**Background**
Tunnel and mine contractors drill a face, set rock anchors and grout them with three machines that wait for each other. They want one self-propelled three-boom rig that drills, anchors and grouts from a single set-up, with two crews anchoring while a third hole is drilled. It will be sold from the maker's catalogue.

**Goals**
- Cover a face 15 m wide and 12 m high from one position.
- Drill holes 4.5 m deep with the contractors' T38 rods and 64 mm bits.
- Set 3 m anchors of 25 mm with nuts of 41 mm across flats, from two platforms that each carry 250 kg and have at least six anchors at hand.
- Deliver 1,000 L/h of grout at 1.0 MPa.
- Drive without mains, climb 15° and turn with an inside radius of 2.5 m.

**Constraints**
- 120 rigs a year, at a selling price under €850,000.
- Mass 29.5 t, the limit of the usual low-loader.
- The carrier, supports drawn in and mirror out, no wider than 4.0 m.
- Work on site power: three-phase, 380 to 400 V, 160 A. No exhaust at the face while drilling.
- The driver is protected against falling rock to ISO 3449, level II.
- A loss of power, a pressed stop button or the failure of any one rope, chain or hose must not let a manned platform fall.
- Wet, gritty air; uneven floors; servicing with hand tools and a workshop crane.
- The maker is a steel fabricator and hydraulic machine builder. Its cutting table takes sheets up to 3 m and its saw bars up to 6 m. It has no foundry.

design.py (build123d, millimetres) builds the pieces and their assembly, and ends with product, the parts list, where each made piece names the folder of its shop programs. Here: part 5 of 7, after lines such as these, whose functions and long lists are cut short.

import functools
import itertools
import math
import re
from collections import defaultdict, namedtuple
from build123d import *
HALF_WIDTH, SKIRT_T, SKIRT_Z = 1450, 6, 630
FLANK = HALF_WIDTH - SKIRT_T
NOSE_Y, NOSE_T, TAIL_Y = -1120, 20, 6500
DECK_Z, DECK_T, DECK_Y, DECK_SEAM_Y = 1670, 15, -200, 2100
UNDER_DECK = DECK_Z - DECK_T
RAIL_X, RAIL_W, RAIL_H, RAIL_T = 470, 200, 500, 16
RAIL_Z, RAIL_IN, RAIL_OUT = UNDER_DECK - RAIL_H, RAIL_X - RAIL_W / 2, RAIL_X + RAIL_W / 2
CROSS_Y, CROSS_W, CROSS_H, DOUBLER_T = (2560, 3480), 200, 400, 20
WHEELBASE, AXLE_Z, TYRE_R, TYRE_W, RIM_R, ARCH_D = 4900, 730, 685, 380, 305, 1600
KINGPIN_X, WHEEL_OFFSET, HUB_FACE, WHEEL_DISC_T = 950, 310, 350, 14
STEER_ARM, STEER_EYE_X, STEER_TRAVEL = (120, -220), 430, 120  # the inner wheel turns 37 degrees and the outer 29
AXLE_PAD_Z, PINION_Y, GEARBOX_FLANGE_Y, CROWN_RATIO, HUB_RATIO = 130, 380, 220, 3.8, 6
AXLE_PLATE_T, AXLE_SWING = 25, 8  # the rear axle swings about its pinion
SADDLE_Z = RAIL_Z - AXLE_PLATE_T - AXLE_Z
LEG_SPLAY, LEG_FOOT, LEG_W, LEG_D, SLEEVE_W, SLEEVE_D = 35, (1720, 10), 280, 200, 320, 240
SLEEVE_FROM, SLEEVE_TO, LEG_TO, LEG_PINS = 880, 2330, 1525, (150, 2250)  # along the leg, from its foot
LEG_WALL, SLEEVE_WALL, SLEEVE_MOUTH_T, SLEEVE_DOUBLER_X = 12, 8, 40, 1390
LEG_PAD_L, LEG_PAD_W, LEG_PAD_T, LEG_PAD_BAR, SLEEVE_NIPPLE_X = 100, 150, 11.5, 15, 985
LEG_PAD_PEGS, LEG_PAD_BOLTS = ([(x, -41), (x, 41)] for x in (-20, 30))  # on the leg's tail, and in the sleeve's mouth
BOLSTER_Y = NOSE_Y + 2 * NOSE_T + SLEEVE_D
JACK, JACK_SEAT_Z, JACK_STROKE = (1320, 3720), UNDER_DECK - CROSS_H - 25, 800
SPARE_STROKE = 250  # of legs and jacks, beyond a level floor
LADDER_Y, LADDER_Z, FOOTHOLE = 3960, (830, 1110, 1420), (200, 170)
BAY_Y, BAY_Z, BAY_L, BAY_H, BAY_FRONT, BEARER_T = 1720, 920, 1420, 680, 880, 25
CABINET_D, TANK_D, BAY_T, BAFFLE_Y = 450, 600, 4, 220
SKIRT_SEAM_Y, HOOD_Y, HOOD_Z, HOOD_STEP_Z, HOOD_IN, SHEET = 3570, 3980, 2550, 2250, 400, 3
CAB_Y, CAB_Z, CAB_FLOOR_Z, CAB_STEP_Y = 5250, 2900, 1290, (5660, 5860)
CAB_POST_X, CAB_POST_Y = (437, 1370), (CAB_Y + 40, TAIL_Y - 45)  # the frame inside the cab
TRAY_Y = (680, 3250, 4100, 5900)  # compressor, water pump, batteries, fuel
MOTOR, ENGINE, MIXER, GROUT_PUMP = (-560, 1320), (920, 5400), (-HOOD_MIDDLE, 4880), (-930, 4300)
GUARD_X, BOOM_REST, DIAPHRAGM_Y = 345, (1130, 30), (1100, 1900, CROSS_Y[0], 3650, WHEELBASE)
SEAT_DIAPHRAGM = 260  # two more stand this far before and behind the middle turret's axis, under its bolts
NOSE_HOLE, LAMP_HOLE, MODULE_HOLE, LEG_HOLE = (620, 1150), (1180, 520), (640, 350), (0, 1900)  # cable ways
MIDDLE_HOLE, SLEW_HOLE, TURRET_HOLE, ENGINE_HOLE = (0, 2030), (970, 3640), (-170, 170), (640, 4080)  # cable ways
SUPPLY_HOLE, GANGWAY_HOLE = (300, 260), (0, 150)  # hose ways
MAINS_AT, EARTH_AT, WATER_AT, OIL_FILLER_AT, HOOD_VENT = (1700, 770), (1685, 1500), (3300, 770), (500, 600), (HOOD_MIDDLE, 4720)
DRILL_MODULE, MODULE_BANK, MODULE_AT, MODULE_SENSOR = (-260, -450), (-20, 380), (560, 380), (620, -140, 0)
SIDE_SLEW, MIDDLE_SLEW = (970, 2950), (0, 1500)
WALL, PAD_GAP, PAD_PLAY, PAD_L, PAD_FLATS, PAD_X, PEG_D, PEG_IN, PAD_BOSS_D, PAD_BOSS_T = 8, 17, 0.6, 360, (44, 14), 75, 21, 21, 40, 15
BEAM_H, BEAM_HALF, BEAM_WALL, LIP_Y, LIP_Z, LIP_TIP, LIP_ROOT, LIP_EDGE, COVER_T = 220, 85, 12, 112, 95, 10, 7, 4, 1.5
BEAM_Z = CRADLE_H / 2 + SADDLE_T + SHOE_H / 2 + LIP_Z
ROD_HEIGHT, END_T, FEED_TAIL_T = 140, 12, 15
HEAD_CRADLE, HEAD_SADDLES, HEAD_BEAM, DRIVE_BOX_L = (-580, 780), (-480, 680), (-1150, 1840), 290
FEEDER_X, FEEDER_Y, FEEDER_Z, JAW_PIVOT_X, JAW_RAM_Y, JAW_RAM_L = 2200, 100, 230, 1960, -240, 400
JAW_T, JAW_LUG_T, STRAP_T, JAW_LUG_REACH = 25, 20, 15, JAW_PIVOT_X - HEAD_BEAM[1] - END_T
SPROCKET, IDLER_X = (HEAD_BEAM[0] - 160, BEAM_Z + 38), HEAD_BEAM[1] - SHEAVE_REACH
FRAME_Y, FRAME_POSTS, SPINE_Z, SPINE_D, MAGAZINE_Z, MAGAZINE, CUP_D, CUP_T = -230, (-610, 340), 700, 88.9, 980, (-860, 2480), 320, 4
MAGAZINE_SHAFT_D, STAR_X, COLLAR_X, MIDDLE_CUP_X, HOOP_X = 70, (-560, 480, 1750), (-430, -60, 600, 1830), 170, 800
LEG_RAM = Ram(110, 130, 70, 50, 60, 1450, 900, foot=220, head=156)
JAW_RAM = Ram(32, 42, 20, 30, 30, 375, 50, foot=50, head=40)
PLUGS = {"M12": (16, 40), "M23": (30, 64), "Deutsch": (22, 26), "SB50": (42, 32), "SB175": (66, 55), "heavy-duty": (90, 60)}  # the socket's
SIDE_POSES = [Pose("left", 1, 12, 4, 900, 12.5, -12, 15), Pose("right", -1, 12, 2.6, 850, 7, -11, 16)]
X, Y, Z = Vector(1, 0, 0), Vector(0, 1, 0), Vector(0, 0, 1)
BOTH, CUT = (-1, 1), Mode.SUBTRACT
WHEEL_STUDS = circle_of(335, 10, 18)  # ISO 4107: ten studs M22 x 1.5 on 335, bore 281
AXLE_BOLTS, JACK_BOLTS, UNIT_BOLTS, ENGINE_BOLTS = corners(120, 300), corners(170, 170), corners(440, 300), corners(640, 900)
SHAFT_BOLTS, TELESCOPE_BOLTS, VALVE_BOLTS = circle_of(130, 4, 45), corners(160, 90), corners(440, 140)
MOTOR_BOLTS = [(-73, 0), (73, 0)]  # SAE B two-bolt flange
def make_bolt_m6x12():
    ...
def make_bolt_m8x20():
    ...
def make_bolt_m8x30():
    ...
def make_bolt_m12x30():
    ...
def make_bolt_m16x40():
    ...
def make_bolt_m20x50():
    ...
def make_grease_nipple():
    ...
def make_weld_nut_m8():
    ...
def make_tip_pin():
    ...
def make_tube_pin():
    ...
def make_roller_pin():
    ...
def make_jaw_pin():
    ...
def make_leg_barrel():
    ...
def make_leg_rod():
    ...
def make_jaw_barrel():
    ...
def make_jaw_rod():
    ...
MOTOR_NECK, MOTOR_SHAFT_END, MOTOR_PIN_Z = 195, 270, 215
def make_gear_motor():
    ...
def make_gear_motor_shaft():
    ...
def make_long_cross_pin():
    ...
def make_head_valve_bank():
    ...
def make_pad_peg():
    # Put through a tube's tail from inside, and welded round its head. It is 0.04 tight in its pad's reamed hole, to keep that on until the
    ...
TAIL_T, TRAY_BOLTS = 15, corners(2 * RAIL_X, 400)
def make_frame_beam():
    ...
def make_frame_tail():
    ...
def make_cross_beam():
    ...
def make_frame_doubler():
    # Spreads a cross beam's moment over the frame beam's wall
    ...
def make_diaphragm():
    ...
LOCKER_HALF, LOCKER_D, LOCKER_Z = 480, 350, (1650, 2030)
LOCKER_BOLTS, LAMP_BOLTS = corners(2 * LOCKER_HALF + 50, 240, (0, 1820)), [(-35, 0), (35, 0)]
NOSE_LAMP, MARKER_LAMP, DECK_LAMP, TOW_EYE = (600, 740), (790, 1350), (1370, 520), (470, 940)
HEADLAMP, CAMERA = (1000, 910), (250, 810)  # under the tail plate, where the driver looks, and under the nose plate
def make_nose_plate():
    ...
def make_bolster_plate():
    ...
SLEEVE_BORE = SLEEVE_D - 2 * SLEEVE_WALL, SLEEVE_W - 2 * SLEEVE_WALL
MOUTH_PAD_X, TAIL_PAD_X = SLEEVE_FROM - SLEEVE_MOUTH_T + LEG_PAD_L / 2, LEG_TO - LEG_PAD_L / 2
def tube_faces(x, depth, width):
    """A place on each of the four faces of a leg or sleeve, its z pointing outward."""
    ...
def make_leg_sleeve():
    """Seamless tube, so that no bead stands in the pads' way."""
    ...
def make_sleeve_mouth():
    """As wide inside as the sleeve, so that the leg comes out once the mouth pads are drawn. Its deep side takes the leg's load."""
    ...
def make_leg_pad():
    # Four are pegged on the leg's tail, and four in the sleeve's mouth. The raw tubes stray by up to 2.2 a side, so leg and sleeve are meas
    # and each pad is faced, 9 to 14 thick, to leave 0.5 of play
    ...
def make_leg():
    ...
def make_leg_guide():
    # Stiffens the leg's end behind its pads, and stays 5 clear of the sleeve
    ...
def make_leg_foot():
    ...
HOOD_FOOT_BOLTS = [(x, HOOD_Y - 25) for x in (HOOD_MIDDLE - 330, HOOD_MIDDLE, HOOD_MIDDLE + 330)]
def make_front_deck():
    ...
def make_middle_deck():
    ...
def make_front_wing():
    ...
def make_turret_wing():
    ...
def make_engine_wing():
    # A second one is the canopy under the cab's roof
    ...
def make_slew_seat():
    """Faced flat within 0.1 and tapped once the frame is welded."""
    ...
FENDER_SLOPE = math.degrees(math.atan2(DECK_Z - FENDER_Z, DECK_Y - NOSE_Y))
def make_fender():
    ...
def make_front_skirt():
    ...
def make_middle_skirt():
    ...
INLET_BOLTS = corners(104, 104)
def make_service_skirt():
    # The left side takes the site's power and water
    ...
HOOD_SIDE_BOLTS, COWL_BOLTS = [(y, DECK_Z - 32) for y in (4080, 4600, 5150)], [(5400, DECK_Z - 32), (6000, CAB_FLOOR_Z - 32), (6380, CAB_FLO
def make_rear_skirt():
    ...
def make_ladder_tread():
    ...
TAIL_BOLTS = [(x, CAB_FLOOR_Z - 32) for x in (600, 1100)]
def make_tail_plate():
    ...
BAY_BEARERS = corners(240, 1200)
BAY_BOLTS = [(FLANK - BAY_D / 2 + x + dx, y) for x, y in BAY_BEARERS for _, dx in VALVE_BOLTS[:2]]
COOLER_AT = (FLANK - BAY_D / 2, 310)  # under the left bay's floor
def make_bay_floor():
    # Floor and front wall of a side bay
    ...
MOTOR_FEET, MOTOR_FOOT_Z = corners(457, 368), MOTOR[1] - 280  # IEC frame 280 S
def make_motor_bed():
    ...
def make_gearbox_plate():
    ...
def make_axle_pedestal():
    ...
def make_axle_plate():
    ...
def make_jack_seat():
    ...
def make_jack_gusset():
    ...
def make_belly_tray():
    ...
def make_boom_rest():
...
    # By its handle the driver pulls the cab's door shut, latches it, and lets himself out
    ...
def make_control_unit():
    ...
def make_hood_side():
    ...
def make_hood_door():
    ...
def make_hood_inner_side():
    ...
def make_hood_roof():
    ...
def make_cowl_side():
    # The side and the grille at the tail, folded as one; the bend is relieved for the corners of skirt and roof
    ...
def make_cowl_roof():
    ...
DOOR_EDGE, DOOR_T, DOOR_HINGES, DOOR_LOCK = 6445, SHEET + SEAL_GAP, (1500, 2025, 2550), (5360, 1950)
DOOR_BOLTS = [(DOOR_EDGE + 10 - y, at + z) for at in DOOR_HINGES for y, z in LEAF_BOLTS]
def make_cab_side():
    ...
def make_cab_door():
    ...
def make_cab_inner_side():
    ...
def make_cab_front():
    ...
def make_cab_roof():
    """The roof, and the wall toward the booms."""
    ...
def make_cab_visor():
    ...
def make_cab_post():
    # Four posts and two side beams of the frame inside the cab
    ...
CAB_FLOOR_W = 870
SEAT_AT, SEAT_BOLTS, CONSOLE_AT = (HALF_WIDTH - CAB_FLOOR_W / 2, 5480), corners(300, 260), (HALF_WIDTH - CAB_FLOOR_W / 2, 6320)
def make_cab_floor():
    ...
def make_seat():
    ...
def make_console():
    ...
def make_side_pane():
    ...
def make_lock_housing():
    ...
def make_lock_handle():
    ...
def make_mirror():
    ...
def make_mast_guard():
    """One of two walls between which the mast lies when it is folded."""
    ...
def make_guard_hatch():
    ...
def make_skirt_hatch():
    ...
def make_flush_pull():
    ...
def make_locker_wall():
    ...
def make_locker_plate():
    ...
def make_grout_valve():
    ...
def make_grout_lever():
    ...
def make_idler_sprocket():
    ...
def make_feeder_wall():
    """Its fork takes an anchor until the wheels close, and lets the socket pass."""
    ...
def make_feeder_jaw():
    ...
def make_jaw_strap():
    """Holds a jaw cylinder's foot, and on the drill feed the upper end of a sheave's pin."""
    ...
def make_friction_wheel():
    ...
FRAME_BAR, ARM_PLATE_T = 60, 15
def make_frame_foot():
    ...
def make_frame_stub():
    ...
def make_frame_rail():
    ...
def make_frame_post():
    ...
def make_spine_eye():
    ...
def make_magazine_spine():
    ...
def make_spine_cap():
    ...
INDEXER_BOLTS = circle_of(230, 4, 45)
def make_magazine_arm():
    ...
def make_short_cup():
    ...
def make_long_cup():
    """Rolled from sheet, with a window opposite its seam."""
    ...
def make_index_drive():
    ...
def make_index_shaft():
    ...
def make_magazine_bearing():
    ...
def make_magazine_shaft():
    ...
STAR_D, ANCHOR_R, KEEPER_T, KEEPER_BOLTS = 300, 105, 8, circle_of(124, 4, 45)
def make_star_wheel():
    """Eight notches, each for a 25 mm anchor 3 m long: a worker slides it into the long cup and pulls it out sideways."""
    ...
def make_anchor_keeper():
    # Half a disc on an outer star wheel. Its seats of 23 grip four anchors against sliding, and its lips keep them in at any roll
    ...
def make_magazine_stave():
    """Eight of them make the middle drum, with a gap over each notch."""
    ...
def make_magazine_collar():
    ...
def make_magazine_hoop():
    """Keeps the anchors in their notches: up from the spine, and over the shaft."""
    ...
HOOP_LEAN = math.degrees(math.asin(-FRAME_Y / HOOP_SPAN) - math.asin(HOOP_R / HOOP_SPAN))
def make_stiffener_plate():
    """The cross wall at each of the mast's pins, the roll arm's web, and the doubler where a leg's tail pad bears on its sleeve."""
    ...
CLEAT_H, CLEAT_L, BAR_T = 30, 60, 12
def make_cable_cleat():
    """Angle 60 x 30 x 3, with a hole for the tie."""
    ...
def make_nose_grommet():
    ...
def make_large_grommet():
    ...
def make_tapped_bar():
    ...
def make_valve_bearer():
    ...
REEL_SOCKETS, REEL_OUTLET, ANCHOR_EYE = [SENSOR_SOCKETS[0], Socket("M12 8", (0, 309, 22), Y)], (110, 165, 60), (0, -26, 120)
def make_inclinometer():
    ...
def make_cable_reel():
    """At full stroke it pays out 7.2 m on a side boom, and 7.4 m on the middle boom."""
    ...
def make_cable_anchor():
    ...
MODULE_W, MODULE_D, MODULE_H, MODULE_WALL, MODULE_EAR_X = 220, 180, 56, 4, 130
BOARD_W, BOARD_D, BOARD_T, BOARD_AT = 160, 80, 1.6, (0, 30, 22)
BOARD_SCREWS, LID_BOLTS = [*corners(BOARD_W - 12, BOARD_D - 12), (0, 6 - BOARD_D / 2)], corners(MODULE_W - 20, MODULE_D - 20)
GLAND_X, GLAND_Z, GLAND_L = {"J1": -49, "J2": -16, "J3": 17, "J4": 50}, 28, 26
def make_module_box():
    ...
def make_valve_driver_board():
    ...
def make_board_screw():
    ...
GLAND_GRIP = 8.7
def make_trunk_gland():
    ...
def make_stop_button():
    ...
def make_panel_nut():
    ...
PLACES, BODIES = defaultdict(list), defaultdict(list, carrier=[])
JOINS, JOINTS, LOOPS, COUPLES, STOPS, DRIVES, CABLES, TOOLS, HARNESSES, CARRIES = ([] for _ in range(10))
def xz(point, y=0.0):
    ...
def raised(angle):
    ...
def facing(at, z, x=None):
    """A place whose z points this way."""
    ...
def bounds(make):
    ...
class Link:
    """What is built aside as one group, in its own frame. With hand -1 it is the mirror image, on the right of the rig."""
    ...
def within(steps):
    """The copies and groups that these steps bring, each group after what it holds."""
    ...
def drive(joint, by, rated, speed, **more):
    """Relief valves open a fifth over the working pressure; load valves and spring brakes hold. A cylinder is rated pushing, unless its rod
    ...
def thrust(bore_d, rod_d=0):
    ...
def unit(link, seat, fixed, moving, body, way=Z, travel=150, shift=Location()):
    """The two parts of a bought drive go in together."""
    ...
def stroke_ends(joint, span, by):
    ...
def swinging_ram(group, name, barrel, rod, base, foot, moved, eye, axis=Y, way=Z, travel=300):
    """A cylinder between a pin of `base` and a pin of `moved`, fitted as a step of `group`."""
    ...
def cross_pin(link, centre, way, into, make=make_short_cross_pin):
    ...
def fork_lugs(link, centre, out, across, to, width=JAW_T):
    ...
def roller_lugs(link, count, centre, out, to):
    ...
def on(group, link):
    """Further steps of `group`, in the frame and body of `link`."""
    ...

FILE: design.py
# ---- Wiring
# 380 V, 140 A, from the mains inlet: the control unit's breaker and starter feed the pump motor, and a 6 A breaker its own charger. Plate, cabinet and frame are earthed.
# 28 V, 25 A, from that charger while the rig is on mains: it carries the 16 A of lamps and controls, and the rest flows back into the batteries.
# 24 V from the battery box, behind its isolator and 300 A fuse: the engine's starter, and its 70 A alternator.
# 24 V, 25 A, from the battery box, behind its isolator and fuse: the control unit, and from its 3 A fuses the lamps, camera, jacks, engine and four bus trunks.
# The console has a 7.5 A fuse: it switches both headlamps.
# A platform's trunk is 13.6 m of 1.5 mm2, the reel's 10 m of 2.5 and 2.6 m of 0.75: 0.66 ohm out and back, which loses 0.9 V, or 4%, at 1.4 A.
# Legs and jacks report stroke and pressure: the jacks to the control unit, the legs through the drill module's bus. The booms leave their rests only while
# all four are down and loaded; if one grows light, only moves inward are left; and none draws in while a boom is out.
# A slack-chain switch on each side boom reports through its cable reel; once it opens, that boom and its head only draw in and come down.
# Each boom's trunk runs through its slew encoder, its CAN valve bank, its cable reel and the encoders at its tip.
# A head module at each platform, and one for the drill, drives sixteen pilot solenoids of 0.3 A, four at a time, and reads an inclinometer.
# Valve sections. Middle turret, 12: slew, mast, lift, telescope, wrist pitch, wrist swing, roll, tilt, advance, feed, spin and percussion.
# Each side turret, 5 of 8: slew, lift, telescope, level and platform swing. Front deck, 8: two legs, two jacks, mixer, grout pump, compressor and water pump.
# Each platform, 8: roll, advance, push, torque tube, magazine, both jaws, both feeder wheels, and winch. Both motors' pumps feed every bank; the console steers.
# The inclinometer on the drill's cradle, with the swing and roll encoders, gives wrist pitch and feed tilt. Advances, feeds and magazines are run by eye.
# Five stop buttons, on cabinet, nose, console and platforms, lie in series in both channels of the safety relay.
# It drops the motor's starter, the engine's run solenoid and the trunks; load valves and spring brakes then hold every axis.
Cable = namedtuple("Cable", "kind d nets amps plug mm2", defaults=["M12 8", ()])  # mm2: the cores' sizes, where they differ
HYBRID_M12 = {"amps": 12, "mm2": 1.5}  # the trunks' plugs and sockets have two such power contacts beside six for signals
BUS_NETS, STOP_NETS = ["+24V", "GND", "CANH", "CANL"], ["STOP1A", "STOP1B", "STOP2A", "STOP2B"]
CONTROL_LEAD = Cable("8x0.5 screened robot cable", 8.1, BUS_NETS + STOP_NETS, [1.4, 1.4] + [0.05] * 6)
TRUNK = CONTROL_LEAD._replace(kind="2x1.5+6x0.5 screened robot cable", d=9, mm2=[1.5] * 2 + [0.5] * 6)
MODULE_LEAD = CONTROL_LEAD._replace(kind="2x0.75+6x0.5 screened robot cable", d=GLAND_GRIP, mm2=[0.75] * 2 + [0.5] * 6)  # the most that a board's plug takes
CONSOLE_LEAD = TRUNK._replace(amps=[5.4, 5.4] + [0.05] * 6)
BUS = Cable("4x0.5 screened robot cable", 6.2, BUS_NETS, [1.2, 1.2, 0.05, 0.05])
STOP_LEAD = Cable(BUS.kind, BUS.d, STOP_NETS, [0.05] * 4, "M12 4")
JACK_LEAD = BUS._replace(amps=[0.05] * 4, plug="M12 5")
SWITCH_LEAD = BUS._replace(nets=["+24V", "GND", "TAUT1", "TAUT2"], amps=[0.05] * 4)
CAMERA_LEAD = BUS._replace(nets=["+24V", "GND", "VIDEO+", "VIDEO-"], amps=[0.15, 0.15, 0.02, 0.02], plug="M12 5")
ENGINE_LEAD = CONTROL_LEAD._replace(nets=BUS_NETS + ["RUN", "RUN_GND", "START", "CHARGE"], amps=[1.2, 1.2, 0.05, 0.05, 1, 1, 0.3, 0.1])
VALVE_LEAD = Cable("18x0.25 cable", GLAND_GRIP, [f"OUT{k}" for k in range(1, 17)] + ["VCOIL"] * 2, [0.3] * 16 + [0.6] * 2, "M23 19")
LAMP_LEAD = Cable("2x1 cable", 6.1, ["LAMP", "GND"], [2, 2], "Deutsch 2")
BATTERY_LEAD = Cable("2x6 cable", 11.5, ["+24V", "GND"], [25, 25], "SB50")
STARTER_LEAD = Cable("2x50 cable", 26.6, ["B+", "GND"], [70, 70], "SB175")
MOTOR_LEAD = Cable("4x50 cable", 33, ["U", "V", "W", "PE"], [140, 140, 140, 0], "heavy-duty")
MAINS_LEAD = MOTOR_LEAD._replace(nets=["L1", "L2", "L3", "PE"])
CORE_COLOURS = ["brown", "blue", "white", "black", "grey", "pink", "violet", "orange", "red"]
Halt = namedtuple("Halt", "name at way side entry")  # where a free length starts, the way on, and the side that the bundle lies on
PLUGGED = set()


def cleat(link, foot, out, along, *to):
    """Welds on a cleat, to which cables are tied."""
    name, = link.put(make_cable_cleat, facing(foot, out, along) * Pos(0, -SHEET / 2), out, to, travel=20)
    return Halt(name, link.point(Vector(foot) + out * CLEAT_H), link.way(along), link.way(out), {"tie": name, "along": link.way(along)})


def plug(make, near, kind):
    """The free socket of such a unit that lies nearest to a point."""
    ends = []
    for (n, place), (k, socket) in itertools.product(enumerate(PLACES[make.title], 1), enumerate(make.sockets, 1)):
        own = Link(f"{make.title}-{n}", place)
        at, out = own.point(socket.at), own.way(socket.out)
        ends.append(Halt(f"{own.name} X{k}", at + out * PLUGS[socket.kind.split()[0]][1], out, None,
                         {"on": own.name, "by": socket.kind, "at": at, "out": out, "keyed": "by its label and its length", **socket.rating}))
    end = min((end for end in ends if end.name not in PLUGGED and end.entry["by"] == kind), key=lambda end: (end.at - near).length)
    PLUGGED.add(end.name)
    return end


def harness(name, *branches, early=None):
    """Each branch is a cable with a plug of its own at both ends, and its way: units, cleats, points to lead it through, and lengths of slack.

    A harness that would be hard to reach at the end is laid `early`, right after that copy or group.
    """
    halts, spans, bundles, cables = {}, {}, defaultdict(list), []
    for cable, first, *way, last in branches:
        points = [step.at if isinstance(step, Halt) else step for step in (first, *way, last) if isinstance(step, (Halt, Vector))]
        source = here = first if isinstance(first, Halt) else plug(first, points[0], cable.plug)
        last, between = last if isinstance(last, Halt) else plug(last, points[-1], cable.plug), []
        for step in (*way, last):
            if isinstance(step, Halt):
                halts.update({here.name: here, step.name: step})
                spans[here.name, step.name], here, between = between, step, []
                bundles[step.name].append(cable.d)
            else:
                between.append(step)
        colours = ["green-yellow" if net == "PE" else colour for net, colour in zip(cable.nets, itertools.cycle(CORE_COLOURS))]
        if cable.mm2:
            colours = [f"{colour} {size} mm2" for colour, size in zip(colours, cable.mm2)]
            for end in (source, last):
                end.entry.update({} if "board" in end.entry else HYBRID_M12)
        cores = [[net, str(k), str(k), colour, amps] for k, (net, colour, amps) in enumerate(zip(cable.nets, colours, cable.amps), 1)]
        cables.append({"kind": cable.kind, "d": cable.d, "from": source.name, "to": last.name, "cores": cores})
    runs = []
    for (a, b), between in spans.items():
        points = [halts[a].at, *(step for step in between if isinstance(step, Vector)), halts[b].at]
        leaves, arrives = (halt.way * (math.copysign(1, halt.way.dot(chord)) if halt.side is not None else sign)
                           for halt, chord, sign in ((halts[a], points[1] - points[0], 1), (halts[b], points[-1] - points[-2], -1)))
        length = 1.01 * Edge.make_spline(points, [leaves, arrives]).length + sum(step for step in between if not isinstance(step, Vector))
        runs.append({"via": [a, math.ceil(length), *points[1:-1], b], **({"cover": "ties"} if len(bundles[b]) > 1 else {})})
    across = {key: math.hypot(*sizes) * (1.2 if len(sizes) > 1 else 1) for key, sizes in bundles.items()}
    HARNESSES.append({"name": name, "after": early, "ends": {key: halt.entry for key, halt in halts.items() if halt.side is None}, "runs": runs,
                      "cables": cables,
                      "holds": {key: {**halt.entry, "at": halt.at + halt.side * (across[key] / 2 + 0.1)}
                                for key, halt in halts.items() if halt.side is not None}})


def time_harnesses(steps):
    """Harnesses are laid last; one that is laid early is tied and plugged as each of its pieces arrives."""
    arrival = {name: k for k, step in enumerate(steps) for name in within([step])}
    for loom in HARNESSES:
        loom["after"] = loom["after"] or steps[-1]["put"][0]
        for entry in (*loom["ends"].values(), *loom["holds"].values()):
            k = arrival.get(next(entry[key] for key in ("on", "board", "tie", "by") if key in entry), 0)
            if k > arrival[loom["after"]]:
                entry["after"] = steps[k]["put"][0]


def sensor(link, make, foot, out, along, *to):
    """A sensor or valve block on its welded bar, with its sockets lying along a way."""
    seat = link.seen(facing(foot, out, along.cross(out)))
    seat.put(make_tapped_bar, to=to)
    seat.put(make, Pos(0, 0, BAR_T))
    seat.bolt(make_bolt_m8x20, Pos(0, 0, BAR_T + 9), LAMP_BOLTS)
    return seat


def reeled_cable(root, tip, reel_at, anchor_at, out, tubes):
    """The trunk crosses a telescope as the cable of a spring reel, which also measures its length."""
    reel, anchor = sensor(root, make_cable_reel, reel_at, out, X, *tubes), sensor(tip, make_cable_anchor, anchor_at, out, X, *tubes)
    CABLES.append({"d": TRUNK.d, "finish": "black rubber", "through": [reel.via(REEL_OUTLET, Y), anchor.via(ANCHOR_EYE, Y)]})


def panel_unit(link, make, seat):
    link.put(make, seat, None)
    link.put(make_panel_nut, seat * facing((0, 0, -SHEET), -Z), None)


def head_module(name, floor, plate, trunk, to_stop):
    """A valve bank, its driver board in a sealed box, and an inclinometer, on a floor plate. Gives the trunk's way into the box."""
    floor.put(make_valve_bearer, [Pos(MODULE_BANK[0] + x, MODULE_BANK[1]) for x, _ in VALVE_BOLTS[::2]], Z, [plate])
    floor.put(make_head_valve_bank, Pos(*MODULE_BANK, BEARER_T))
    floor.bolt(make_bolt_m12x30, Pos(*MODULE_BANK, BEARER_T + 12), VALVE_BOLTS)
    sensor(floor, make_inclinometer, MODULE_SENSOR, Z, Y, plate)
    up, back = floor.way(Z), floor.way(Y)
    box = Link(f"{name} module", facing(floor.point((*MODULE_AT, BAR_T)), up, back.cross(up)), body=floor.body)
    box.put(make_module_box)
    board, = box.put(make_valve_driver_board, Pos(BOARD_AT))
    box.bolt(make_board_screw, Pos(BOARD_AT) * Pos(0, 0, BOARD_T), BOARD_SCREWS)
    entries = []
    for ref, x in GLAND_X.items():
        copy, = box.put(make_trunk_gland, facing((x, -MODULE_D / 2, GLAND_Z), -Y), None, travel=15)
        entries.append([Halt(ref, box.point((x, BOARD_AT[1] - BOARD_D / 2 - 8, GLAND_Z)), -back, None, {"board": board, "ref": ref, "fitted_in_place": True}),
                        Halt(copy, box.point((x, -(MODULE_D + GLAND_L) / 2, GLAND_Z)), back, Vector(), {"by": copy, "along": back}),
                        box.point((x, -MODULE_D / 2 - 70, GLAND_Z + 5))])
    seat, ears = on(floor, box), [Pos(side * MODULE_EAR_X, 0) * Rot(0, 0, 90) for side in BOTH]
    seat.put(make_tapped_bar, [ear * Pos(0, 0, -BAR_T) for ear in ears], Z, [plate])
    seat.take(box, Z, 400)
    for ear in ears:
        seat.bolt(make_bolt_m8x20, ear * Pos(0, 0, 9), LAMP_BOLTS)
    valves, inlet, sensors, stop = entries
    harness(f"{name} valves", (VALVE_LEAD, *valves, *floor.points((430, 150, 110), (350, 290, 130)), make_head_valve_bank))
    harness(f"{name} inclinometer", (BUS._replace(kind=MODULE_LEAD.kind, d=MODULE_LEAD.d), *sensors, make_inclinometer))
    harness(f"{name} stop", (STOP_LEAD._replace(kind=MODULE_LEAD.kind, d=MODULE_LEAD.d), *stop, *to_stop, make_stop_button))
    LIDS.append(box)
    return [*trunk, *inlet[::-1]]


LIDS, GUARDS = [], []


def leg_axis(link):
    return link.seen(Pos(LEG_FOOT[0], NOSE_Y + NOSE_T + SLEEVE_D / 2, LEG_FOOT[1]) * raised(90 + LEG_SPLAY))


def tail_tab(link):
    return link.seen(Pos(xz(HEADLAMP, TAIL_Y - TAIL_T)) * Rot(0, 0, 180))


def camera_tab(link):
    return link.seen(Pos(xz(CAMERA, NOSE_Y + NOSE_T)))


def ball_valve(link, name, foot, along, seat):
    cock = on(link, Link(link.body, facing(link.point(foot), link.way(Z), link.way(along))))
    lever = cock.next(name)
    valve = unit(cock, Location(), make_grout_valve, make_grout_lever, lever.body)
    JOINS.append([valve[0], seat, "weld"])
    stroke_ends(lever.joint(name, "hinge", link, Z, (0, 90), holds_by=valve), (0, 90), valve)


def cab_frame(side):
    """The cab's floor and its frame against falling rock, sized for the 11.6 kJ of ISO 3449 level II: a canopy of 15 on four beams and four posts.

    The inner posts stand over the frame beam, the outer on bearers in the corners of the skirt; the one in the footwell is lengthened downward.
    """
    (length, width), half, (rear, front) = BEARER_PLATE, FRAME_BAR / 2, CAB_POST_Y
    walls, tubes = [make_turret_wing, make_rear_skirt, make_tail_plate], [make_cab_post, make_frame_rail]
    side.put(make_bearer_plate, [Pos(x, CAB_Y + width / 2, DECK_Z - BEARER_T) for x in (FLANK - length / 2, HALF_WIDTH - CAB_FLOOR_W + length / 2)], Z, walls)
    well_z = DECK_Z - bounds(make_frame_post).size.X
    side.put(make_bearer_plate, Pos(FLANK - length / 2, TAIL_Y - TAIL_T - width / 2, well_z - 2 * BEARER_T), Z, walls)
    side.seen(hand=-1).put(make_cab_floor, to=[*walls, make_bearer_plate])
    feet = [Pos(x, y) for x in (CAB_POST_X[0] + 10, CAB_POST_X[1]) for y in (rear + 10, front - 10)]
    side.put(make_mounting_pad, feet[-1] * Pos(0, 0, well_z - BEARER_T), Z, [make_bearer_plate])
    side.put(make_frame_post, Pos(CAB_POST_X[1], front, well_z) * raised(90), Z, [make_mounting_pad])
    side.put(make_mounting_pad, [foot * Pos(0, 0, DECK_Z) for foot in feet], Z, [make_middle_deck, make_bearer_plate, make_frame_post])
    side.put(make_cab_post, [Pos(x, y, DECK_Z + BEARER_T) * raised(90) for x in CAB_POST_X for y in CAB_POST_Y], Z, [make_mounting_pad])
    ring = side.seen(Pos(0, 0, DECK_Z + BEARER_T + bounds(make_cab_post).size.X + half))
    ring.put(make_frame_rail, [Pos(CAB_POST_X[0] - half, y) for y in CAB_POST_Y], Z, tubes)
    ring.put(make_cab_post, [Pos(x, rear + half) * Rot(0, 0, 90) for x in CAB_POST_X], Z, [make_frame_rail])
    canopy = bounds(make_engine_wing).center()
    ring.put(make_engine_wing, Pos(sum(CAB_POST_X) / 2 - canopy.X, (rear + front) / 2 - canopy.Y, half), Z, tubes)

def welded_frame(rig):
    rails, decks = [make_frame_beam, make_frame_tail], [make_front_deck, make_middle_deck, make_front_wing, make_turret_wing, make_engine_wing]
    left, right = sides = [rig.seen(hand=pose.hand) for pose in SIDE_POSES]
    left.put(make_frame_beam, Pos(RAIL_X, 0, RAIL_Z + RAIL_H / 2))
    rig.put(make_diaphragm, [Pos(0, y, RAIL_Z) for y in (*DIAPHRAGM_Y, *(MIDDLE_SLEW[1] + side * SEAT_DIAPHRAGM for side in BOTH))], -X, rails)
    right.put(make_frame_beam, Pos(RAIL_X, 0, RAIL_Z + RAIL_H / 2), X, [make_diaphragm])
    for side in sides:
        side.put(make_frame_tail, Pos(RAIL_X, 0, RAIL_Z + RAIL_H / 2), Y, rails)
    rig.put(make_motor_bed, Pos(0, MOTOR[0], 0), -Z, rails, travel=200)
    rig.put(make_gearbox_plate, Pos(0, WHEELBASE / 2, RAIL_Z - 25), -Z, rails)
    rig.put(make_tail_plate, Pos(0, TAIL_Y - TAIL_T / 2, 0), Y, rails)
    rig.put(make_bolster_plate, Pos(0, BOLSTER_Y - NOSE_T / 2, 0), -Y, rails)
    for side in sides:
        leg_axis(side).put(make_leg_sleeve, way=-Y, to=[make_bolster_plate])
        leg_axis(side).put(make_stiffener_plate, Pos(SLEEVE_DOUBLER_X, 0, SLEEVE_W / 2), Z, [make_leg_sleeve])
        leg_axis(side).put(make_sleeve_mouth, Pos(SLEEVE_FROM - SLEEVE_MOUTH_T, 0, 0), -X, [make_leg_sleeve])
        for face in tube_faces(MOUTH_PAD_X, SLEEVE_D, SLEEVE_W):
            leg_axis(side).put(make_mounting_pad, [face * Pos(*at) for at in LEG_PAD_BOLTS], None, [make_leg_sleeve])
        side.put(make_frame_doubler, [Pos(RAIL_OUT, y) for y in CROSS_Y], X, rails)
        side.put(make_cross_beam, [Pos(RAIL_OUT + DOUBLER_T, y, UNDER_DECK - CROSS_H / 2) for y in CROSS_Y], X, [make_frame_doubler])
        side.put(make_jack_seat, Pos(*JACK, JACK_SEAT_Z), -Z, [make_cross_beam])
        side.put(make_jack_gusset, [Pos(JACK[0] + dx, JACK[1], JACK_SEAT_Z) for dx in (-125, 112)], Z, [make_jack_seat, make_cross_beam])
        side.put(make_axle_pedestal, Pos(RAIL_X, 0, AXLE_Z + AXLE_PAD_Z + AXLE_PLATE_T), -Z, rails)
        side.put(make_axle_plate, Pos(RAIL_X, 0, AXLE_Z + AXLE_PAD_Z), -Z, [make_axle_pedestal])
        side.put(make_axle_plate, Pos(RAIL_X, WHEELBASE, AXLE_Z + SADDLE_Z), -Z, rails)
    rig.put(make_nose_plate, Pos(0, NOSE_Y + NOSE_T / 2, 0), -Y, [make_leg_sleeve])
    rig.put(make_front_deck, Pos(0, 0, UNDER_DECK), Z, [*rails, make_diaphragm])
    rig.put(make_middle_deck, [Pos(0, y, UNDER_DECK) for y in (DECK_SEAM_Y, (DECK_SEAM_Y + TAIL_Y) / 2)], Z, [*rails, make_diaphragm])
    left.put(make_engine_wing, Pos(0, 0, UNDER_DECK), Z, rails)
    rig.put(make_slew_seat, Pos(*MIDDLE_SLEW, DECK_Z) * Rot(0, 0, -90), Z, decks)
    for side in sides:
        side.put(make_front_wing, Pos(0, 0, UNDER_DECK), Z, rails)
        side.put(make_turret_wing, Pos(0, 0, UNDER_DECK), Z, [*rails, make_cross_beam, make_jack_gusset])
        side.put(make_slew_seat, Pos(*SIDE_SLEW, DECK_Z) * Rot(0, 0, -90), Z, decks)
        side.put(make_bay_floor, Pos(0, BAY_Y, 0), -Z, [make_front_wing, make_cross_beam])
        for make in (make_front_skirt, make_service_skirt if side is left else make_middle_skirt, make_rear_skirt):
            side.put(make, Pos(FLANK, 0, 0), X, [make_front_wing, make_turret_wing, make_nose_plate, make_tail_plate, make_bay_floor])
        side.put(make_weld_nut_m8, [facing((FLANK, *at), -X) for at in HOOD_SIDE_BOLTS + COWL_BOLTS], -X, [make_rear_skirt], travel=20)
        for z in LADDER_Z:
            side.put(make_ladder_tread, Pos(FLANK, LADDER_Y, z - FOOTHOLE[1] / 2), to=[make_rear_skirt])
            side.reroute(Z * FOOTHOLE[1] / 2, X * 150)
        side.put(make_fender, Pos(0, DECK_Y, DECK_Z) * Rot(FENDER_SLOPE, 0, 0), Z, [make_front_skirt])
        side.put(make_mast_guard, Pos(GUARD_X, 0, 0), Z, decks)
        side.put(make_boom_rest, Pos(*BOOM_REST, DECK_Z), Z, decks)
        side.put(make_tow_eye, facing((TOW_EYE[0], NOSE_Y - 60, TOW_EYE[1]), -Y, Z), -Y, [make_nose_plate])
        side.put(make_lamp_bracket, Pos(MARKER_LAMP[0], NOSE_Y, MARKER_LAMP[1]), -Y, [make_nose_plate])
        side.put(make_lamp_tab, Pos(NOSE_LAMP[0], NOSE_Y + NOSE_T, NOSE_LAMP[1] + 70), Y, [make_nose_plate], travel=20)
        tail_tab(side).put(make_lamp_tab, way=Y, to=[make_tail_plate], travel=20)
    camera_tab(right).put(make_lamp_tab, way=Y, to=[make_nose_plate], travel=20)
    for at, pattern in ((ENGINE, ENGINE_BOLTS), (MIXER, MIXER_BOLTS), (GROUT_PUMP, UNIT_BOLTS)):
        rig.put(make_mounting_pad, [Pos(at[0] + x, at[1] + y, DECK_Z) for x, y in pattern], Z, decks)
    cab_frame(right)
    left.put(make_capped_port, Pos(HALF_WIDTH, *WATER_AT), X, [make_service_skirt])
    rig.put(make_large_grommet, [Pos(*at, UNDER_DECK) for at in (MIDDLE_HOLE, SUPPLY_HOLE, ENGINE_HOLE)])
    rig.put(make_nose_grommet, facing(xz(LEG_HOLE, BOLSTER_Y - NOSE_T), Y), None)
    for side in sides:
        side.put(make_large_grommet, [Pos(*at, UNDER_DECK) for at in (LAMP_HOLE, MODULE_HOLE, SLEW_HOLE)])
        side.put(make_nose_grommet, [facing((NOSE_HOLE[0], y, NOSE_HOLE[1]), out) for y, out in ((NOSE_Y + NOSE_T, -Y), (BOLSTER_Y - NOSE_T, Y))], None)


def supports(side, name):
    """A splayed front leg and an upright rear jack."""
    sleeve = leg_axis(side)
    leg = sleeve.next(f"{name} leg")
    leg.put(make_leg)
    tail = tube_faces(TAIL_PAD_X, LEG_D, LEG_W)
    pegs = []
    for face, at in itertools.product(tail, LEG_PAD_PEGS):
        pegs += leg.put(make_pad_peg, face * Pos(*at, WALL - LEG_WALL), to=[make_leg])
        leg.reroute(Plane(face).z_dir * -22, X * 150)
    leg.put(make_leg_guide, Pos(LEG_TO, 0, 0), X, [make_leg])
    leg.put(make_leg_foot, raised(-90 - LEG_SPLAY) * Pos(0, 0, -LEG_FOOT[1]), -X, [make_leg])
    pads = leg.put(make_leg_pad, tail, None)
    JOINS.extend([pads[k // len(LEG_PAD_PEGS)], peg, "press"] for k, peg in enumerate(pegs))
    by = unit(leg.seen(body="carrier"), Pos(LEG_PINS[1], 0, 0) * Rot(0, 0, 180), make_leg_barrel, make_leg_rod, leg.body, -X, LEG_TO,
              Pos(LEG_PINS[1] - LEG_PINS[0], 0, 0))
    leg.pin(make_tube_pin, (LEG_PINS[0], 0, 0), -Y)
    sleeve.take(leg, -X, SLEEVE_TO - SLEEVE_FROM + 80)
    sleeve.pin(make_tip_pin, (LEG_PINS[1], 0, 0), -Y)
    behind_skirt = Y * 250
    for face, aside in zip(tube_faces(MOUTH_PAD_X, *SLEEVE_BORE), (None, None, behind_skirt, None)):
        sleeve.put(make_leg_pad, face * Rot(180, 0, 0), -X, travel=LEG_PAD_L + 20)
        sleeve.bolt(make_bolt_m16x40, face * Pos(0, 0, SLEEVE_WALL + BEARER_T), LEG_PAD_BOLTS, aside)
    for out, aside in ((Z, None), (-Z, behind_skirt)):
        sleeve.bolt(make_grease_nipple, facing(X * SLEEVE_NIPPLE_X + out * SLEEVE_W / 2, out), aside=aside)
    span = (-SPARE_STROKE, LEG_RAM.stroke - SPARE_STROKE)
    drive(leg.joint(leg.name, "slide", side, X, span), by, thrust(LEG_RAM.bore), 50)
    stroke_ends(leg.name, span, by)
    jack = side.next(f"{name} jack", Pos(*JACK))
    by = unit(side, Pos(*JACK), make_jack_barrel, make_jack_rod, jack.body, -Z, 1250)
    side.bolt(make_bolt_m20x50, facing((*JACK, JACK_SEAT_Z - 25), -Z), JACK_BOLTS, Z * -750)
    span = (-SPARE_STROKE, JACK_STROKE - SPARE_STROKE)
    drive(jack.joint(jack.name, "slide", side, Z, span), by, thrust(125), 50)
    stroke_ends(jack.name, span, by)


def axle(rig, name, place, swings=False):
    """A steering axle with its wheels and its propeller shaft; y points at the gearbox."""
    mount, own = rig.seen(place), rig.seen(place, body=f"{name} axle" if swings else None)
    ram, shaft = own.next(f"{name} steering", Pos(0, STEER_ARM[1], 0)), own.seen(Pos(0, PINION_Y, 0), body="drive line")
    crown = own.next(f"{name} half shafts")
    parts = [own.copy(make_axle_housing), ram.copy(make_steering_ram), shaft.copy(make_axle_pinion),
             crown.copy(make_half_shafts, Rot(0, 0, 90 - 90 * own.way(X).X))]
    if swings:
        parts.append(mount.copy(make_axle_saddle))
        swing = (-AXLE_SWING, AXLE_SWING)
        stroke_ends(own.joint(f"{name} axle swing", "hinge", rig, Y, swing, holds_by="load"), swing, [parts[0], parts[-1]])
    COUPLES.append({"follows": crown.joint(crown.name, "hinge", own, X * own.way(X).X), "drive": "drive line", "ratio": 1 / CROWN_RATIO,
                    "between": [parts[3], parts[2]], "unit": True})
    span = (-STEER_TRAVEL, STEER_TRAVEL)
    drive(ram.joint(ram.name, "slide", own, X, span), parts[:2], thrust(100, 60), 40, brake=False)
    stroke_ends(ram.name, span, parts[:2])
    hubs = []
    for side in BOTH:
        label, turn = f"{name} {'left' if own.point(X * side).X > 0 else 'right'}", Rot(0, 0, 90 - 90 * side)
        knuckle = own.next(f"{label} knuckle", Pos(side * KINGPIN_X, 0, 0) * turn)
        rod, hub = ram.next(f"{label} track rod", Pos(side * STEER_EYE_X, 0, 0) * turn), knuckle.next(f"{label} wheel")
        parts += [knuckle.copy(make_steering_knuckle), rod.copy(make_track_rod), hub.copy(make_wheel_hub)]
        knuckle.joint(f"{label} kingpin", "hinge", own, Z)
        rod.joint(rod.name, "hinge", ram, Z)
        LOOPS.append({"between": [rod.body, knuckle.body], "at": rod.point((STEER_LINK, 0, 50)), "axis": Z})
        COUPLES.append({"follows": hub.joint(hub.name, "hinge", knuckle, X * hub.way(X).X), "drive": crown.name, "ratio": 1 / HUB_RATIO,
                        "between": [parts[-1], parts[3]], "unit": True})
        hubs.append(on(rig, hub))
    own.step(parts, -Z, 200)
    for side, (x, y) in itertools.product(BOTH, AXLE_BOLTS):
        mount.bolt(make_bolt_m20x50, facing((side * RAIL_X + x, y, (SADDLE_Z if swings else AXLE_PAD_Z) - 26), -Z),
                   aside=Vector(0, math.copysign(700, y), -500) if swings else None)
    shaft.put(make_propeller_shaft, way=-Z, travel=200)
    for (y, way), (x, z) in itertools.product(((12, Y), (SHAFT_L - 12, -Y)), SHAFT_BOLTS):
        shaft.bolt(make_bolt_m12x30, facing((x, y, z), way), aside=Vector(math.copysign(400, x), 0, -250))
    for hub in hubs:
        centre = facing((WHEEL_OFFSET, 0, 0), X)
        hub.step([hub.copy(make_wheel_rim, centre), hub.copy(make_tyre, centre)], X, 500)
        hub.bolt(make_wheel_nut, facing((HUB_FACE + WHEEL_DISC_T, 0, 0), X), WHEEL_STUDS)


def plant(rig):
    """Motor, engine, and the air, water and grout units."""
    rig.put(make_pump_motor, Pos(0, *MOTOR), -Y, travel=1500)
    rig.bolt(make_bolt_m20x50, facing((0, MOTOR[0], MOTOR_FOOT_Z - 10), -Z), MOTOR_FEET)
    for y, make in zip(TRAY_Y, (make_compressor, make_water_pump, make_battery_box, make_fuel_tank)):
        tray = rig.aside(make.title.lower(), Pos(0, y, RAIL_Z))
        tray.put(make_belly_tray, Pos(0, 0, -12))
        tray.put(make)
        tray.bolt(make_bolt_m12x30, facing((0, 0, -12), -Z), UNIT_BOLTS)
        rig.take(tray, -Z, 480)
        rig.bolt(make_bolt_m16x40, facing((0, y, RAIL_Z - 12), -Z), TRAY_BOLTS)
    for make, at, pattern in ((make_diesel_engine, ENGINE, ENGINE_BOLTS), (make_grout_pump, GROUT_PUMP, UNIT_BOLTS)):
        rig.put(make, Pos(*at, DECK_Z + 25))
        rig.bolt(make_bolt_m16x40, Pos(*at, DECK_Z + 45), pattern)
    mixer = rig.aside("mixer", Pos(*MIXER, DECK_Z + 45))
    mixer.put(make_mixer_base, Pos(0, 0, -20))
    mixer.put(make_mixer_drum, to=[make_mixer_base])
    mixer.put(make_capped_port, facing((-MIXER_D / 2, 0, WASH_OUT_Z), Z, -X), -X, [make_mixer_drum])
    top = mixer.aside("mixer drive", facing((0, 0, MIXER_H + 30), -Z))
    paddle = top.next("mixer paddle", Pos(0, 0, MOTOR_NECK + 2))
    paddle.put(make_mixer_hub)
    paddle.put(make_mixer_paddle, Pos(0, 0, MIXER_HUB_L), Z, [make_mixer_hub])
    lid, = on(top, mixer).put(make_mixer_lid, Pos(0, 0, MIXER_H))
    on(top, mixer).put(make_mixer_chute, Pos(0, CHUTE_OFF, MIXER_H + 15), Z, [make_mixer_lid])
    ball_valve(on(top, mixer), "mixer water", (*MIXER_COCK, MIXER_H + 15), -Y, lid)
    by = unit(top, Location(), make_gear_motor, make_gear_motor_shaft, paddle.body, -Z, 300)
    top.bolt(make_bolt_m12x30, facing((0, 0, 0), -Z), MOTOR_BOLTS)
    top.take(paddle, Z, 100)
    cross_pin(on(top, paddle), (0, 0, MOTOR_PIN_Z - MOTOR_NECK - 2), X, by[1])
    mixer.put(make_mixer_rim, Pos(0, 0, MIXER_H - 15), Z, [make_mixer_drum])
    mixer.take(top, Z, MIXER_H + 20)
    mixer.bolt(make_bolt_m12x30, Pos(0, 0, MIXER_H + 15), MIXER_LID_BOLTS)
    drive(paddle.joint("mixer", "hinge", rig, Z), by, 700, 360, brake=False)
    rig.take(mixer)
    rig.bolt(make_bolt_m16x40, Pos(*MIXER, DECK_Z + 45), MIXER_BOLTS)


def panels(link, x, makes, spots, size):
    for make, at in zip(makes, spots):
        link.put(make, Pos(x, *at), X)
        link.bolt(make_bolt_m8x20, facing((x + SHEET, *at), X), panel_bolts(*size))


def panel_nuts(link, x, wall, spots, size):
    link.put(make_weld_nut_m8, [facing((x, y + dy, z + dz), -X) for y, z in spots for dy, dz in panel_bolts(*size)], -X, [wall], travel=20)


def bay_box(rig, turn, name, shell_piece, face, baffle=None):
    box = rig.aside(name, Pos(0, BAY_Y, BAY_Z + BEARER_T) * Rot(0, 0, turn) * Pos(FLANK - 25, 0, 0))
    box.put(shell_piece)
    if baffle:
        box.put(baffle, [Pos(-BAY_T, -BAFFLE_Y), Pos(CABINET_D - TANK_D, BAFFLE_Y)], X, [shell_piece], travel=TANK_D + 20)
    box.put(face, way=X, to=[shell_piece, baffle], travel=TANK_D + 20)
    box.put(make_valve_bearer, [Pos(x - 225, y, -BEARER_T) * Rot(0, 0, 90) for x, y in BAY_BEARERS], -Z, [shell_piece])
    return box


def hinged(door, leaf, hinges, wall):
    plate, = door.put(leaf)
    for hinge in hinges:
        JOINS.append([unit(door, hinge, make_welded_leaf, make_bolted_leaf, wall.body, X, 30)[0], plate, "weld"])
    return plate


def hang_door(cabinet, door, leaf, side, opens):
    """A cabinet door with its hinges at its outer edge, its seal, and a lock whose tongue goes behind the middle post."""
    hinges = [Pos(CABINET_HINGE[0] - SEAL_GAP, side * CABINET_HINGE[1], z) * Rot(90 + 90 * side, 0, 0) for z in CABINET_HINGE_Z]
    hinged(door, leaf, hinges, cabinet)
    seal, = door.put(make_door_seal, way=-X, to=[leaf], how="glue")
    lock = door.seen(facing((SHEET, -side * CABINET_LOCK[0], CABINET_LOCK[1]), X, -Y))
    handle = lock.seen(body=f"{door.name} handle")
    parts = unit(lock, Location(), make_lock_housing, make_lock_handle, handle.body, travel=30)
    lock.put(make_panel_nut, facing((0, 0, -SHEET), -Z), None)
    handle.put(make_lock_tongue, Rot(0, 0, 90 * side), -Z)
    handle.bolt(make_bolt_m6x12, facing((0, 0, -13.1), -Z))
    handle.joint(handle.body, "hinge", door, Z, holds_by=parts)
    door.joint(door.name, "hinge", cabinet, Z * side, (0, opens), hinges[0].position, holds_by="hand", after={handle.body: 90})
    STOPS.append({"joint": door.name, "at": 0, "between": [seal, f"{make_cabinet_face.title}-1"]})

def bodywork(rig, sides):
    left, right = sides
    tank = bay_box(rig, 0, "oil tank", make_oil_tank_shell, make_oil_tank_face, make_cabinet_end)
    for make, at in ((make_oil_filler, OIL_FILLER_AT), (make_capped_port, DRAIN_AT), (make_cleaning_cover, MANHOLE_AT)):
        tank.put(make, Pos(0, *at), X, [make_oil_tank_face])
    cooler = left.seen(facing((COOLER_AT[0], BAY_Y + COOLER_AT[1], BAY_Z - 8), -Z, Y))
    cooler.put(make_oil_cooler, travel=300)
    cooler.bolt(make_bolt_m12x30, facing((0, 0, -8), -Z), UNIT_BOLTS)
    left.put(make_mains_inlet, Pos(HALF_WIDTH, *MAINS_AT), X)
    left.bolt(make_bolt_m6x12, facing((HALF_WIDTH + 6, *MAINS_AT), X), INLET_BOLTS)
    cabinet = bay_box(rig, 180, "cabinet", make_cabinet_shell, make_cabinet_face)
    for way in BOTH:
        cabinet.put(make_cabinet_end, Pos(0, way * (BAY_L - BAY_T) / 2, 0), Y * way, [make_cabinet_shell, make_cabinet_face])
    cabinet.put(make_weld_nut_m8, [facing((0, *at), -X) for at in HINGE_BOLTS], -X, [make_cabinet_face], travel=20)
    cabinet.put(make_control_unit, Pos(BAY_T - CABINET_D, *CONTROLLER_AT))
    cabinet.reroute(X * 30, Y * (CABINET_DOORS[1][0] - CONTROLLER_AT[0]), X * 470)
    cabinet.bolt(make_bolt_m8x20, facing((-CABINET_D, *CONTROLLER_AT), -X), CONTROLLER_BOLTS)
    for side, box in zip(sides, (tank, cabinet)):
        side.take(box, X, 800)
        side.bolt(make_bolt_m12x30, facing((0, BAY_Y, BAY_Z - 8), -Z), BAY_BOLTS)
        panels(side, GUARD_X + 10, [make_guard_hatch], [HATCH_AT], HATCH)
        side.put(make_flush_pull, [facing((GUARD_X + 10 + SHEET, *HATCH_AT), X) * Pos(*at) for at in HATCH_PULLS], X, [make_guard_hatch], "snap", 30)
        hood = side.aside(f"hood beside the {box.name}")
        hood.put(make_hood_roof)
        hood.put(make_hood_inner_side, Pos(HOOD_IN, 0, 0), -X, [make_hood_roof])
        hood.put(make_hood_side, Pos(HALF_WIDTH, 0, 0), X, [make_hood_roof])
        panel_nuts(hood, HALF_WIDTH, make_hood_side, HOOD_DOORS, HOOD_DOOR)
        panels(hood, HALF_WIDTH + SHEET, [make_hood_door] * 2, HOOD_DOORS, HOOD_DOOR)
        side.take(hood, Z, 1000)
        side.bolt(make_bolt_m8x20, Pos(0, 0, DECK_Z + SHEET), HOOD_FOOT_BOLTS)
        side.bolt(make_bolt_m8x20, facing((HALF_WIDTH + SHEET, 0, 0), X), HOOD_SIDE_BOLTS)
        for make, seat, grip in ((make_signal_lamp, Pos(MARKER_LAMP[0], NOSE_Y - 180, MARKER_LAMP[1]) * Rot(0, 180, 0), 8),
                                 (make_work_lamp, Pos(NOSE_LAMP[0], NOSE_Y + NOSE_T + 40, NOSE_LAMP[1] + 70) * Rot(0, 180, 0), SHEET),
                                 (make_work_lamp, Pos(*DECK_LAMP, DECK_Z) * Rot(0, 0, 90), DECK_T)):
            side.put(make, seat, None)
            side.bolt(make_bolt_m8x30 if grip > 10 else make_bolt_m8x20, seat * facing((0, 0, -grip), -Z), LAMP_BOLTS, X * -200 if grip == SHEET else None)
        side.put(make_rest_pad, Pos(*BOOM_REST, DECK_Z + 168), Z, [make_boom_rest], "glue")
    for make, tab in ((make_work_lamp, tail_tab(left)), (make_work_lamp, tail_tab(right)), (make_camera, camera_tab(right))):
        tab.put(make, Pos(0, 40) * Rot(0, 180, 0), None)
        tab.bolt(make_bolt_m8x20, Pos(0, 40, SHEET), LAMP_BOLTS, X * -200)

    panels(right, HALF_WIDTH, [make_skirt_hatch], [SKIRT_HATCH_AT], SKIRT_HATCH)
    right.put(make_flush_pull, [facing((HALF_WIDTH + SHEET, *SKIRT_HATCH_AT), X) * Pos(*at) * Rot(0, 0, 90) for at in SKIRT_PULLS], X, [make_skirt_hatch],
              "snap", 30)
    cowl, cab = left.aside("engine cowl"), right.aside("cab")
    cowl.put(make_cowl_roof)
    cowl.put(make_cowl_side, way=X + Y, to=[make_cowl_roof])
    cab.put(make_cab_roof)
    cab.put(make_cab_front, Pos(0, TAIL_Y, 0), Y, [make_cab_roof])
    cab.put(make_cab_inner_side, Pos(HOOD_IN, 0, 0), -X, [make_cab_roof, make_cab_front])
    wall, = cab.put(make_cab_side, Pos(HALF_WIDTH, 0, 0), X, [make_cab_roof, make_cab_front])
    cab.put(make_cab_visor, Pos(880, CAB_Y + SHEET, CAB_Z - 70), -Y, [make_cab_roof])
    cab.put(make_mirror, Pos(HALF_WIDTH + SHEET, TAIL_Y - 12, 2470), X, [make_cab_side])
    door = cab.next("cab door", Pos(HALF_WIDTH + SHEET, 0, 0))
    cab.put(make_weld_nut_m8, [facing((HALF_WIDTH, *at), -X) for at in DOOR_BOLTS], -X, [make_cab_side], travel=20)
    hinges = [Pos(CABINET_HINGE[0], DOOR_EDGE + 10, z) * Rot(180, 0, 0) for z in DOOR_HINGES]
    leaf = hinged(door, make_cab_door, hinges, cab)
    door.put(make_side_pane, Pos(DOOR_T, 0, 0), X, [make_cab_door], "glue")
    for make, at, z in ((make_seat, SEAT_AT, DECK_Z), (make_console, CONSOLE_AT, CAB_FLOOR_Z)):
        right.put(make, Pos(*at, z + SHEET))
        right.reroute(Z * (1850 - z), Y * (5900 - at[1]), X * 900)
        right.bolt(make_bolt_m8x20, facing((*at, z), -Z), SEAT_BOLTS)
    lock = door.seen(facing((DOOR_T, *DOOR_LOCK), X, -Z))
    handle = lock.seen(body="door handle")
    parts = unit(lock, Location(), make_lock_housing, make_lock_handle, handle.body, travel=30)
    lock.put(make_panel_nut, facing((0, 0, -DOOR_T), -Z), None)
    cab.take(door, X, 100)
    cab.bolt(make_bolt_m8x20, facing((HALF_WIDTH + SHEET + 4, 0, 0), X), DOOR_BOLTS)
    for make, seat in ((make_lock_tongue, Location()), (make_bolt_m6x12, facing((0, 0, -13.1), -Z))):
        on(cab, handle).put(make, seat)
        cab.reroute(X * (-6 if make is make_lock_tongue else -60), Y * 100, Vector(-60, 400, 450), X * -1200)
    cab.put(make_side_pane, Pos(HOOD_IN - 5, 0, 0), -X, [make_cab_inner_side], "glue")
    cab.put(make_side_pane, Pos(925 + bounds(make_side_pane).center().Y, TAIL_Y + SHEET) * Rot(0, 0, 90), Y, [make_cab_front], "glue")
    handle.joint("door handle", "hinge", door, Z, holds_by=parts)  # its quarter turn ends inside the lock
    door.joint("cab door", "hinge", rig, Z, (0, 85), hinges[0].position, holds_by="hand", after={"door handle": 90})
    STOPS.append({"joint": "cab door", "at": 0, "between": [leaf, wall]})
    for side, group in zip(sides, (cowl, cab)):
        side.take(group, Z, 1700)
        side.bolt(make_bolt_m8x20, facing((HALF_WIDTH + SHEET, 0, 0), X), COWL_BOLTS)
        side.bolt(make_bolt_m8x20, facing((0, TAIL_Y + SHEET, 0), Y), [(x, -z) for x, z in TAIL_BOLTS])

    locker = rig.aside("locker", Pos(0, NOSE_Y, 0))
    locker.put(make_locker_wall)
    locker.put(make_locker_plate, Pos(0, 0, LOCKER_Z[1]), Z, [make_locker_wall])
    locker.put(make_locker_plate, Pos(0, 0, LOCKER_Z[0] - SHEET), -Z, [make_locker_wall])
    locker.put(make_flush_pull, [facing(xz(at, -LOCKER_D - SHEET / 2), -Y) for at in LOCKER_PULLS], -Y, [make_locker_wall], "snap", 30)
    rig.take(locker, -Y)
    rig.bolt(make_bolt_m8x20, facing((0, NOSE_Y - SHEET, 0), -Y), LOCKER_BOLTS)
    return on(rig, cabinet)


def carrier():
    rig = Link("carrier")
    sides = [rig.seen(hand=pose.hand) for pose in SIDE_POSES]
    frame = rig.aside("frame")
    welded_frame(frame)
    rig.take(frame)
    plant(rig)
    for side, pose in zip(sides, SIDE_POSES):
        supports(side, pose.name)
    line = rig.next("drive line", Pos(0, WHEELBASE / 2, AXLE_Z))
    motor = unit(rig, line.frame, make_transfer_gearbox, make_gearbox_output, line.body, -Z)
    rig.bolt(make_bolt_m20x50, facing((0, WHEELBASE / 2, RAIL_Z - 50), -Z), UNIT_BOLTS)
    drive(line.joint("drive line", "hinge", rig, Y), motor, 3600, 6400)
    axle(rig, "front", Pos(0, 0, AXLE_Z))
    axle(rig, "rear", Pos(0, WHEELBASE, AXLE_Z) * Rot(0, 0, 180), swings=True)
    return rig, frame, bodywork(rig, sides)


def magazine(name, beam_link):
    """The rotary anchor store on its frame, built aside."""
    frame, rotor = beam_link.aside(f"{name} magazine frame"), beam_link.next(f"{name} magazine", Pos(0, 0, MAGAZINE_Z))
    shaft, = rotor.put(make_magazine_shaft, Pos(MAGAZINE[0] + 2, 0, 0))
    for x in sorted((*STAR_X, *COLLAR_X, MIDDLE_CUP_X)):
        if x in COLLAR_X:
            rotor.put(make_magazine_collar, facing((x, 0, 0), X), X, [make_magazine_shaft], travel=MAGAZINE[1] - x + 20)
        else:
            rotor.put(make_star_wheel, Pos(x, 0, 0), X, [make_magazine_shaft], travel=MAGAZINE[1] - x + 20)
    rotor.put(make_magazine_stave, [Pos(MIDDLE_CUP_X + 10, 0, 0) * Rot(turn, 0, 0) for turn in range(0, 360, 45)], None, [make_star_wheel])
    frame.put(make_frame_rail, Pos(FRAME_POSTS[0] - 40, FRAME_Y, BEAM_Z))
    for x in FRAME_POSTS:
        frame.put(make_frame_stub, Pos(x, FRAME_Y + FRAME_BAR / 2, BEAM_Z) * Rot(0, 0, 90), Y, [make_frame_rail])
        frame.put(make_frame_foot, Pos(x, -BEAM_HALF - END_T / 2, BEAM_Z), Y, [make_frame_stub])
        frame.put(make_frame_post, Pos(x, FRAME_Y, BEAM_Z + FRAME_BAR / 2) * raised(90), Z, [make_frame_rail])
        frame.put(make_spine_eye, Pos(x, FRAME_Y, SPINE_Z), Z, [make_frame_post])
    frame.put(make_magazine_spine, Pos(MAGAZINE[0] - 65, FRAME_Y, SPINE_Z), X, [make_spine_eye], travel=1400)
    axis = frame.seen(Pos(0, 0, MAGAZINE_Z))
    for x, out, make_cup in ((MAGAZINE[0], -X, make_short_cup), (MAGAZINE[1], X, make_long_cup)):
        end = axis.aside(f"{name} {make_cup.title.lower()}")
        end.put(make_magazine_arm, Pos(x - ARM_PLATE_T * (out.X < 0), 0, 0))
        end.put(make_cup, facing((x, 0, 0), Z, -out), -out, [make_magazine_arm])
        axis.take(end, out, 450)
        JOINS.append([end.fitted[0].name, f"Magazine spine-{len(PLACES['Magazine spine'])}", "weld"])
        frame.put(make_spine_cap, facing((x + 65 * out.X, FRAME_Y, SPINE_Z), out), out, [make_magazine_spine])
        if out.X < 0:
            axis.take(rotor, X, 200)
    frame.put(make_magazine_hoop, Pos(HOOP_X, FRAME_Y, SPINE_Z) * Rot(-HOOP_LEAN, 0, 0) * Pos(0, 0, SPINE_D / 2), Z, [make_magazine_spine])
    for x, turn in itertools.product((STAR_X[0], STAR_X[-1]), (0, 180)):
        star = on(frame, rotor).seen(Pos(x, 0, 0) * Rot(turn, 0, 0))
        star.put(make_anchor_keeper)
        star.bolt(make_bolt_m8x20, facing((-KEEPER_T, 0, 0), -X, -Y), KEEPER_BOLTS[:2])
    rear, front = facing((MAGAZINE[0] - ARM_PLATE_T, 0, 0), -X, Z), facing((MAGAZINE[1] + ARM_PLATE_T, 0, 0), X, Z)
    by = unit(axis, rear, make_index_drive, make_index_shaft, rotor.body, travel=250)
    axis.put(make_magazine_bearing, front, X, travel=120)
    for seat in (rear, front):
        axis.bolt(make_bolt_m12x30, seat * Pos(0, 0, 15), INDEXER_BOLTS)
    cross_pin(on(frame, rotor), (MAGAZINE[0] - ARM_PLATE_T + 190, 0, 0), Z, by[1], make_long_cross_pin)
    drive(rotor.joint(f"{name} magazine index", "hinge", beam_link, X), by, 400, 30)
    return frame


def feeder(name, beam_link):
    """Two driven friction wheels at the beam's nose. Cylinders close both on the anchor, and open them for the torque tube."""
    wall, middle, idler = beam_link.aside(f"{name} feeder"), FEEDER_Z + JAW_T / 2, Vector(IDLER_X, 0, SPROCKET[1])
    wall.put(make_feeder_wall, Pos(HEAD_BEAM[1], 0, BEAM_Z))
    for side in BOTH:
        fork_lugs(wall, Vector(JAW_PIVOT_X, side * FEEDER_Y, middle), X, Z, make_feeder_wall)
        wall.put(make_jaw_strap, facing((JAW_PIVOT_X - JAW_RAM_L, -side * JAW_RAM_Y, middle), -X), -X, [make_feeder_wall])
    roller_lugs(wall, 1, idler, -X, make_feeder_wall)
    free = beam_link.next(f"{name} idler", facing(idler, Y))
    on(wall, free).put(make_idler_sprocket, way=-X, travel=110)
    free.joint(free.name, "hinge", beam_link, Z)
    wall.pin(make_roller_pin, idler, flat=X)
    for side, label in zip(BOTH, ("jaw", "counter jaw")):
        jaw, shuts = beam_link.next(f"{name} {label}", Pos(JAW_PIVOT_X, side * FEEDER_Y, FEEDER_Z)), Z * -side
        eye = Vector(0, -side * (JAW_RAM_Y + FEEDER_Y), JAW_T + (JAW_RAM.head + 1) / 2)
        foot = Vector(JAW_PIVOT_X - JAW_RAM_L, -side * JAW_RAM_Y, FEEDER_Z + eye.Z)
        on(wall, jaw).put(make_feeder_jaw, facing((Z - shuts) * JAW_T / 2, shuts), X, travel=120)
        wall.pin(make_jaw_pin, (JAW_PIVOT_X, side * FEEDER_Y, middle), Z)
        by = swinging_ram(wall, jaw.name, make_jaw_barrel, make_jaw_rod, beam_link, foot, jaw, eye, shuts, Y * (-side * beam_link.hand), 80)
        wall.pin(make_jaw_pin, foot - Z * STRAP_T / 2, Z)
        on(wall, jaw).pin(make_jaw_pin, eye - Z * JAW_T / 2, Z)
        drive(jaw.joint(jaw.name, "hinge", beam_link, shuts, (-5, 6)), by, 700, 20)  # at 65 bar, from a reducing valve; at 5 degrees it grips a 25 mm anchor
        seat = on(wall, jaw).seen(Pos(FEEDER_X - JAW_PIVOT_X, 0, JAW_T))
        wheel = seat.seen(body=f"{jaw.name} wheel")
        by = unit(seat, Location(), make_gear_motor, make_gear_motor_shaft, wheel.body, travel=250)
        seat.bolt(make_bolt_m12x30, Pos(0, 0, 15), MOTOR_BOLTS)
        wheel.put(make_friction_wheel, Pos(0, 0, MOTOR_NECK + 2), travel=100)
        cross_pin(wheel, (0, 0, MOTOR_PIN_Z), X, by[1])
        drive(wheel.joint(wheel.body, "hinge", jaw, Z), by, 700, 170, brake=False)
    return wall
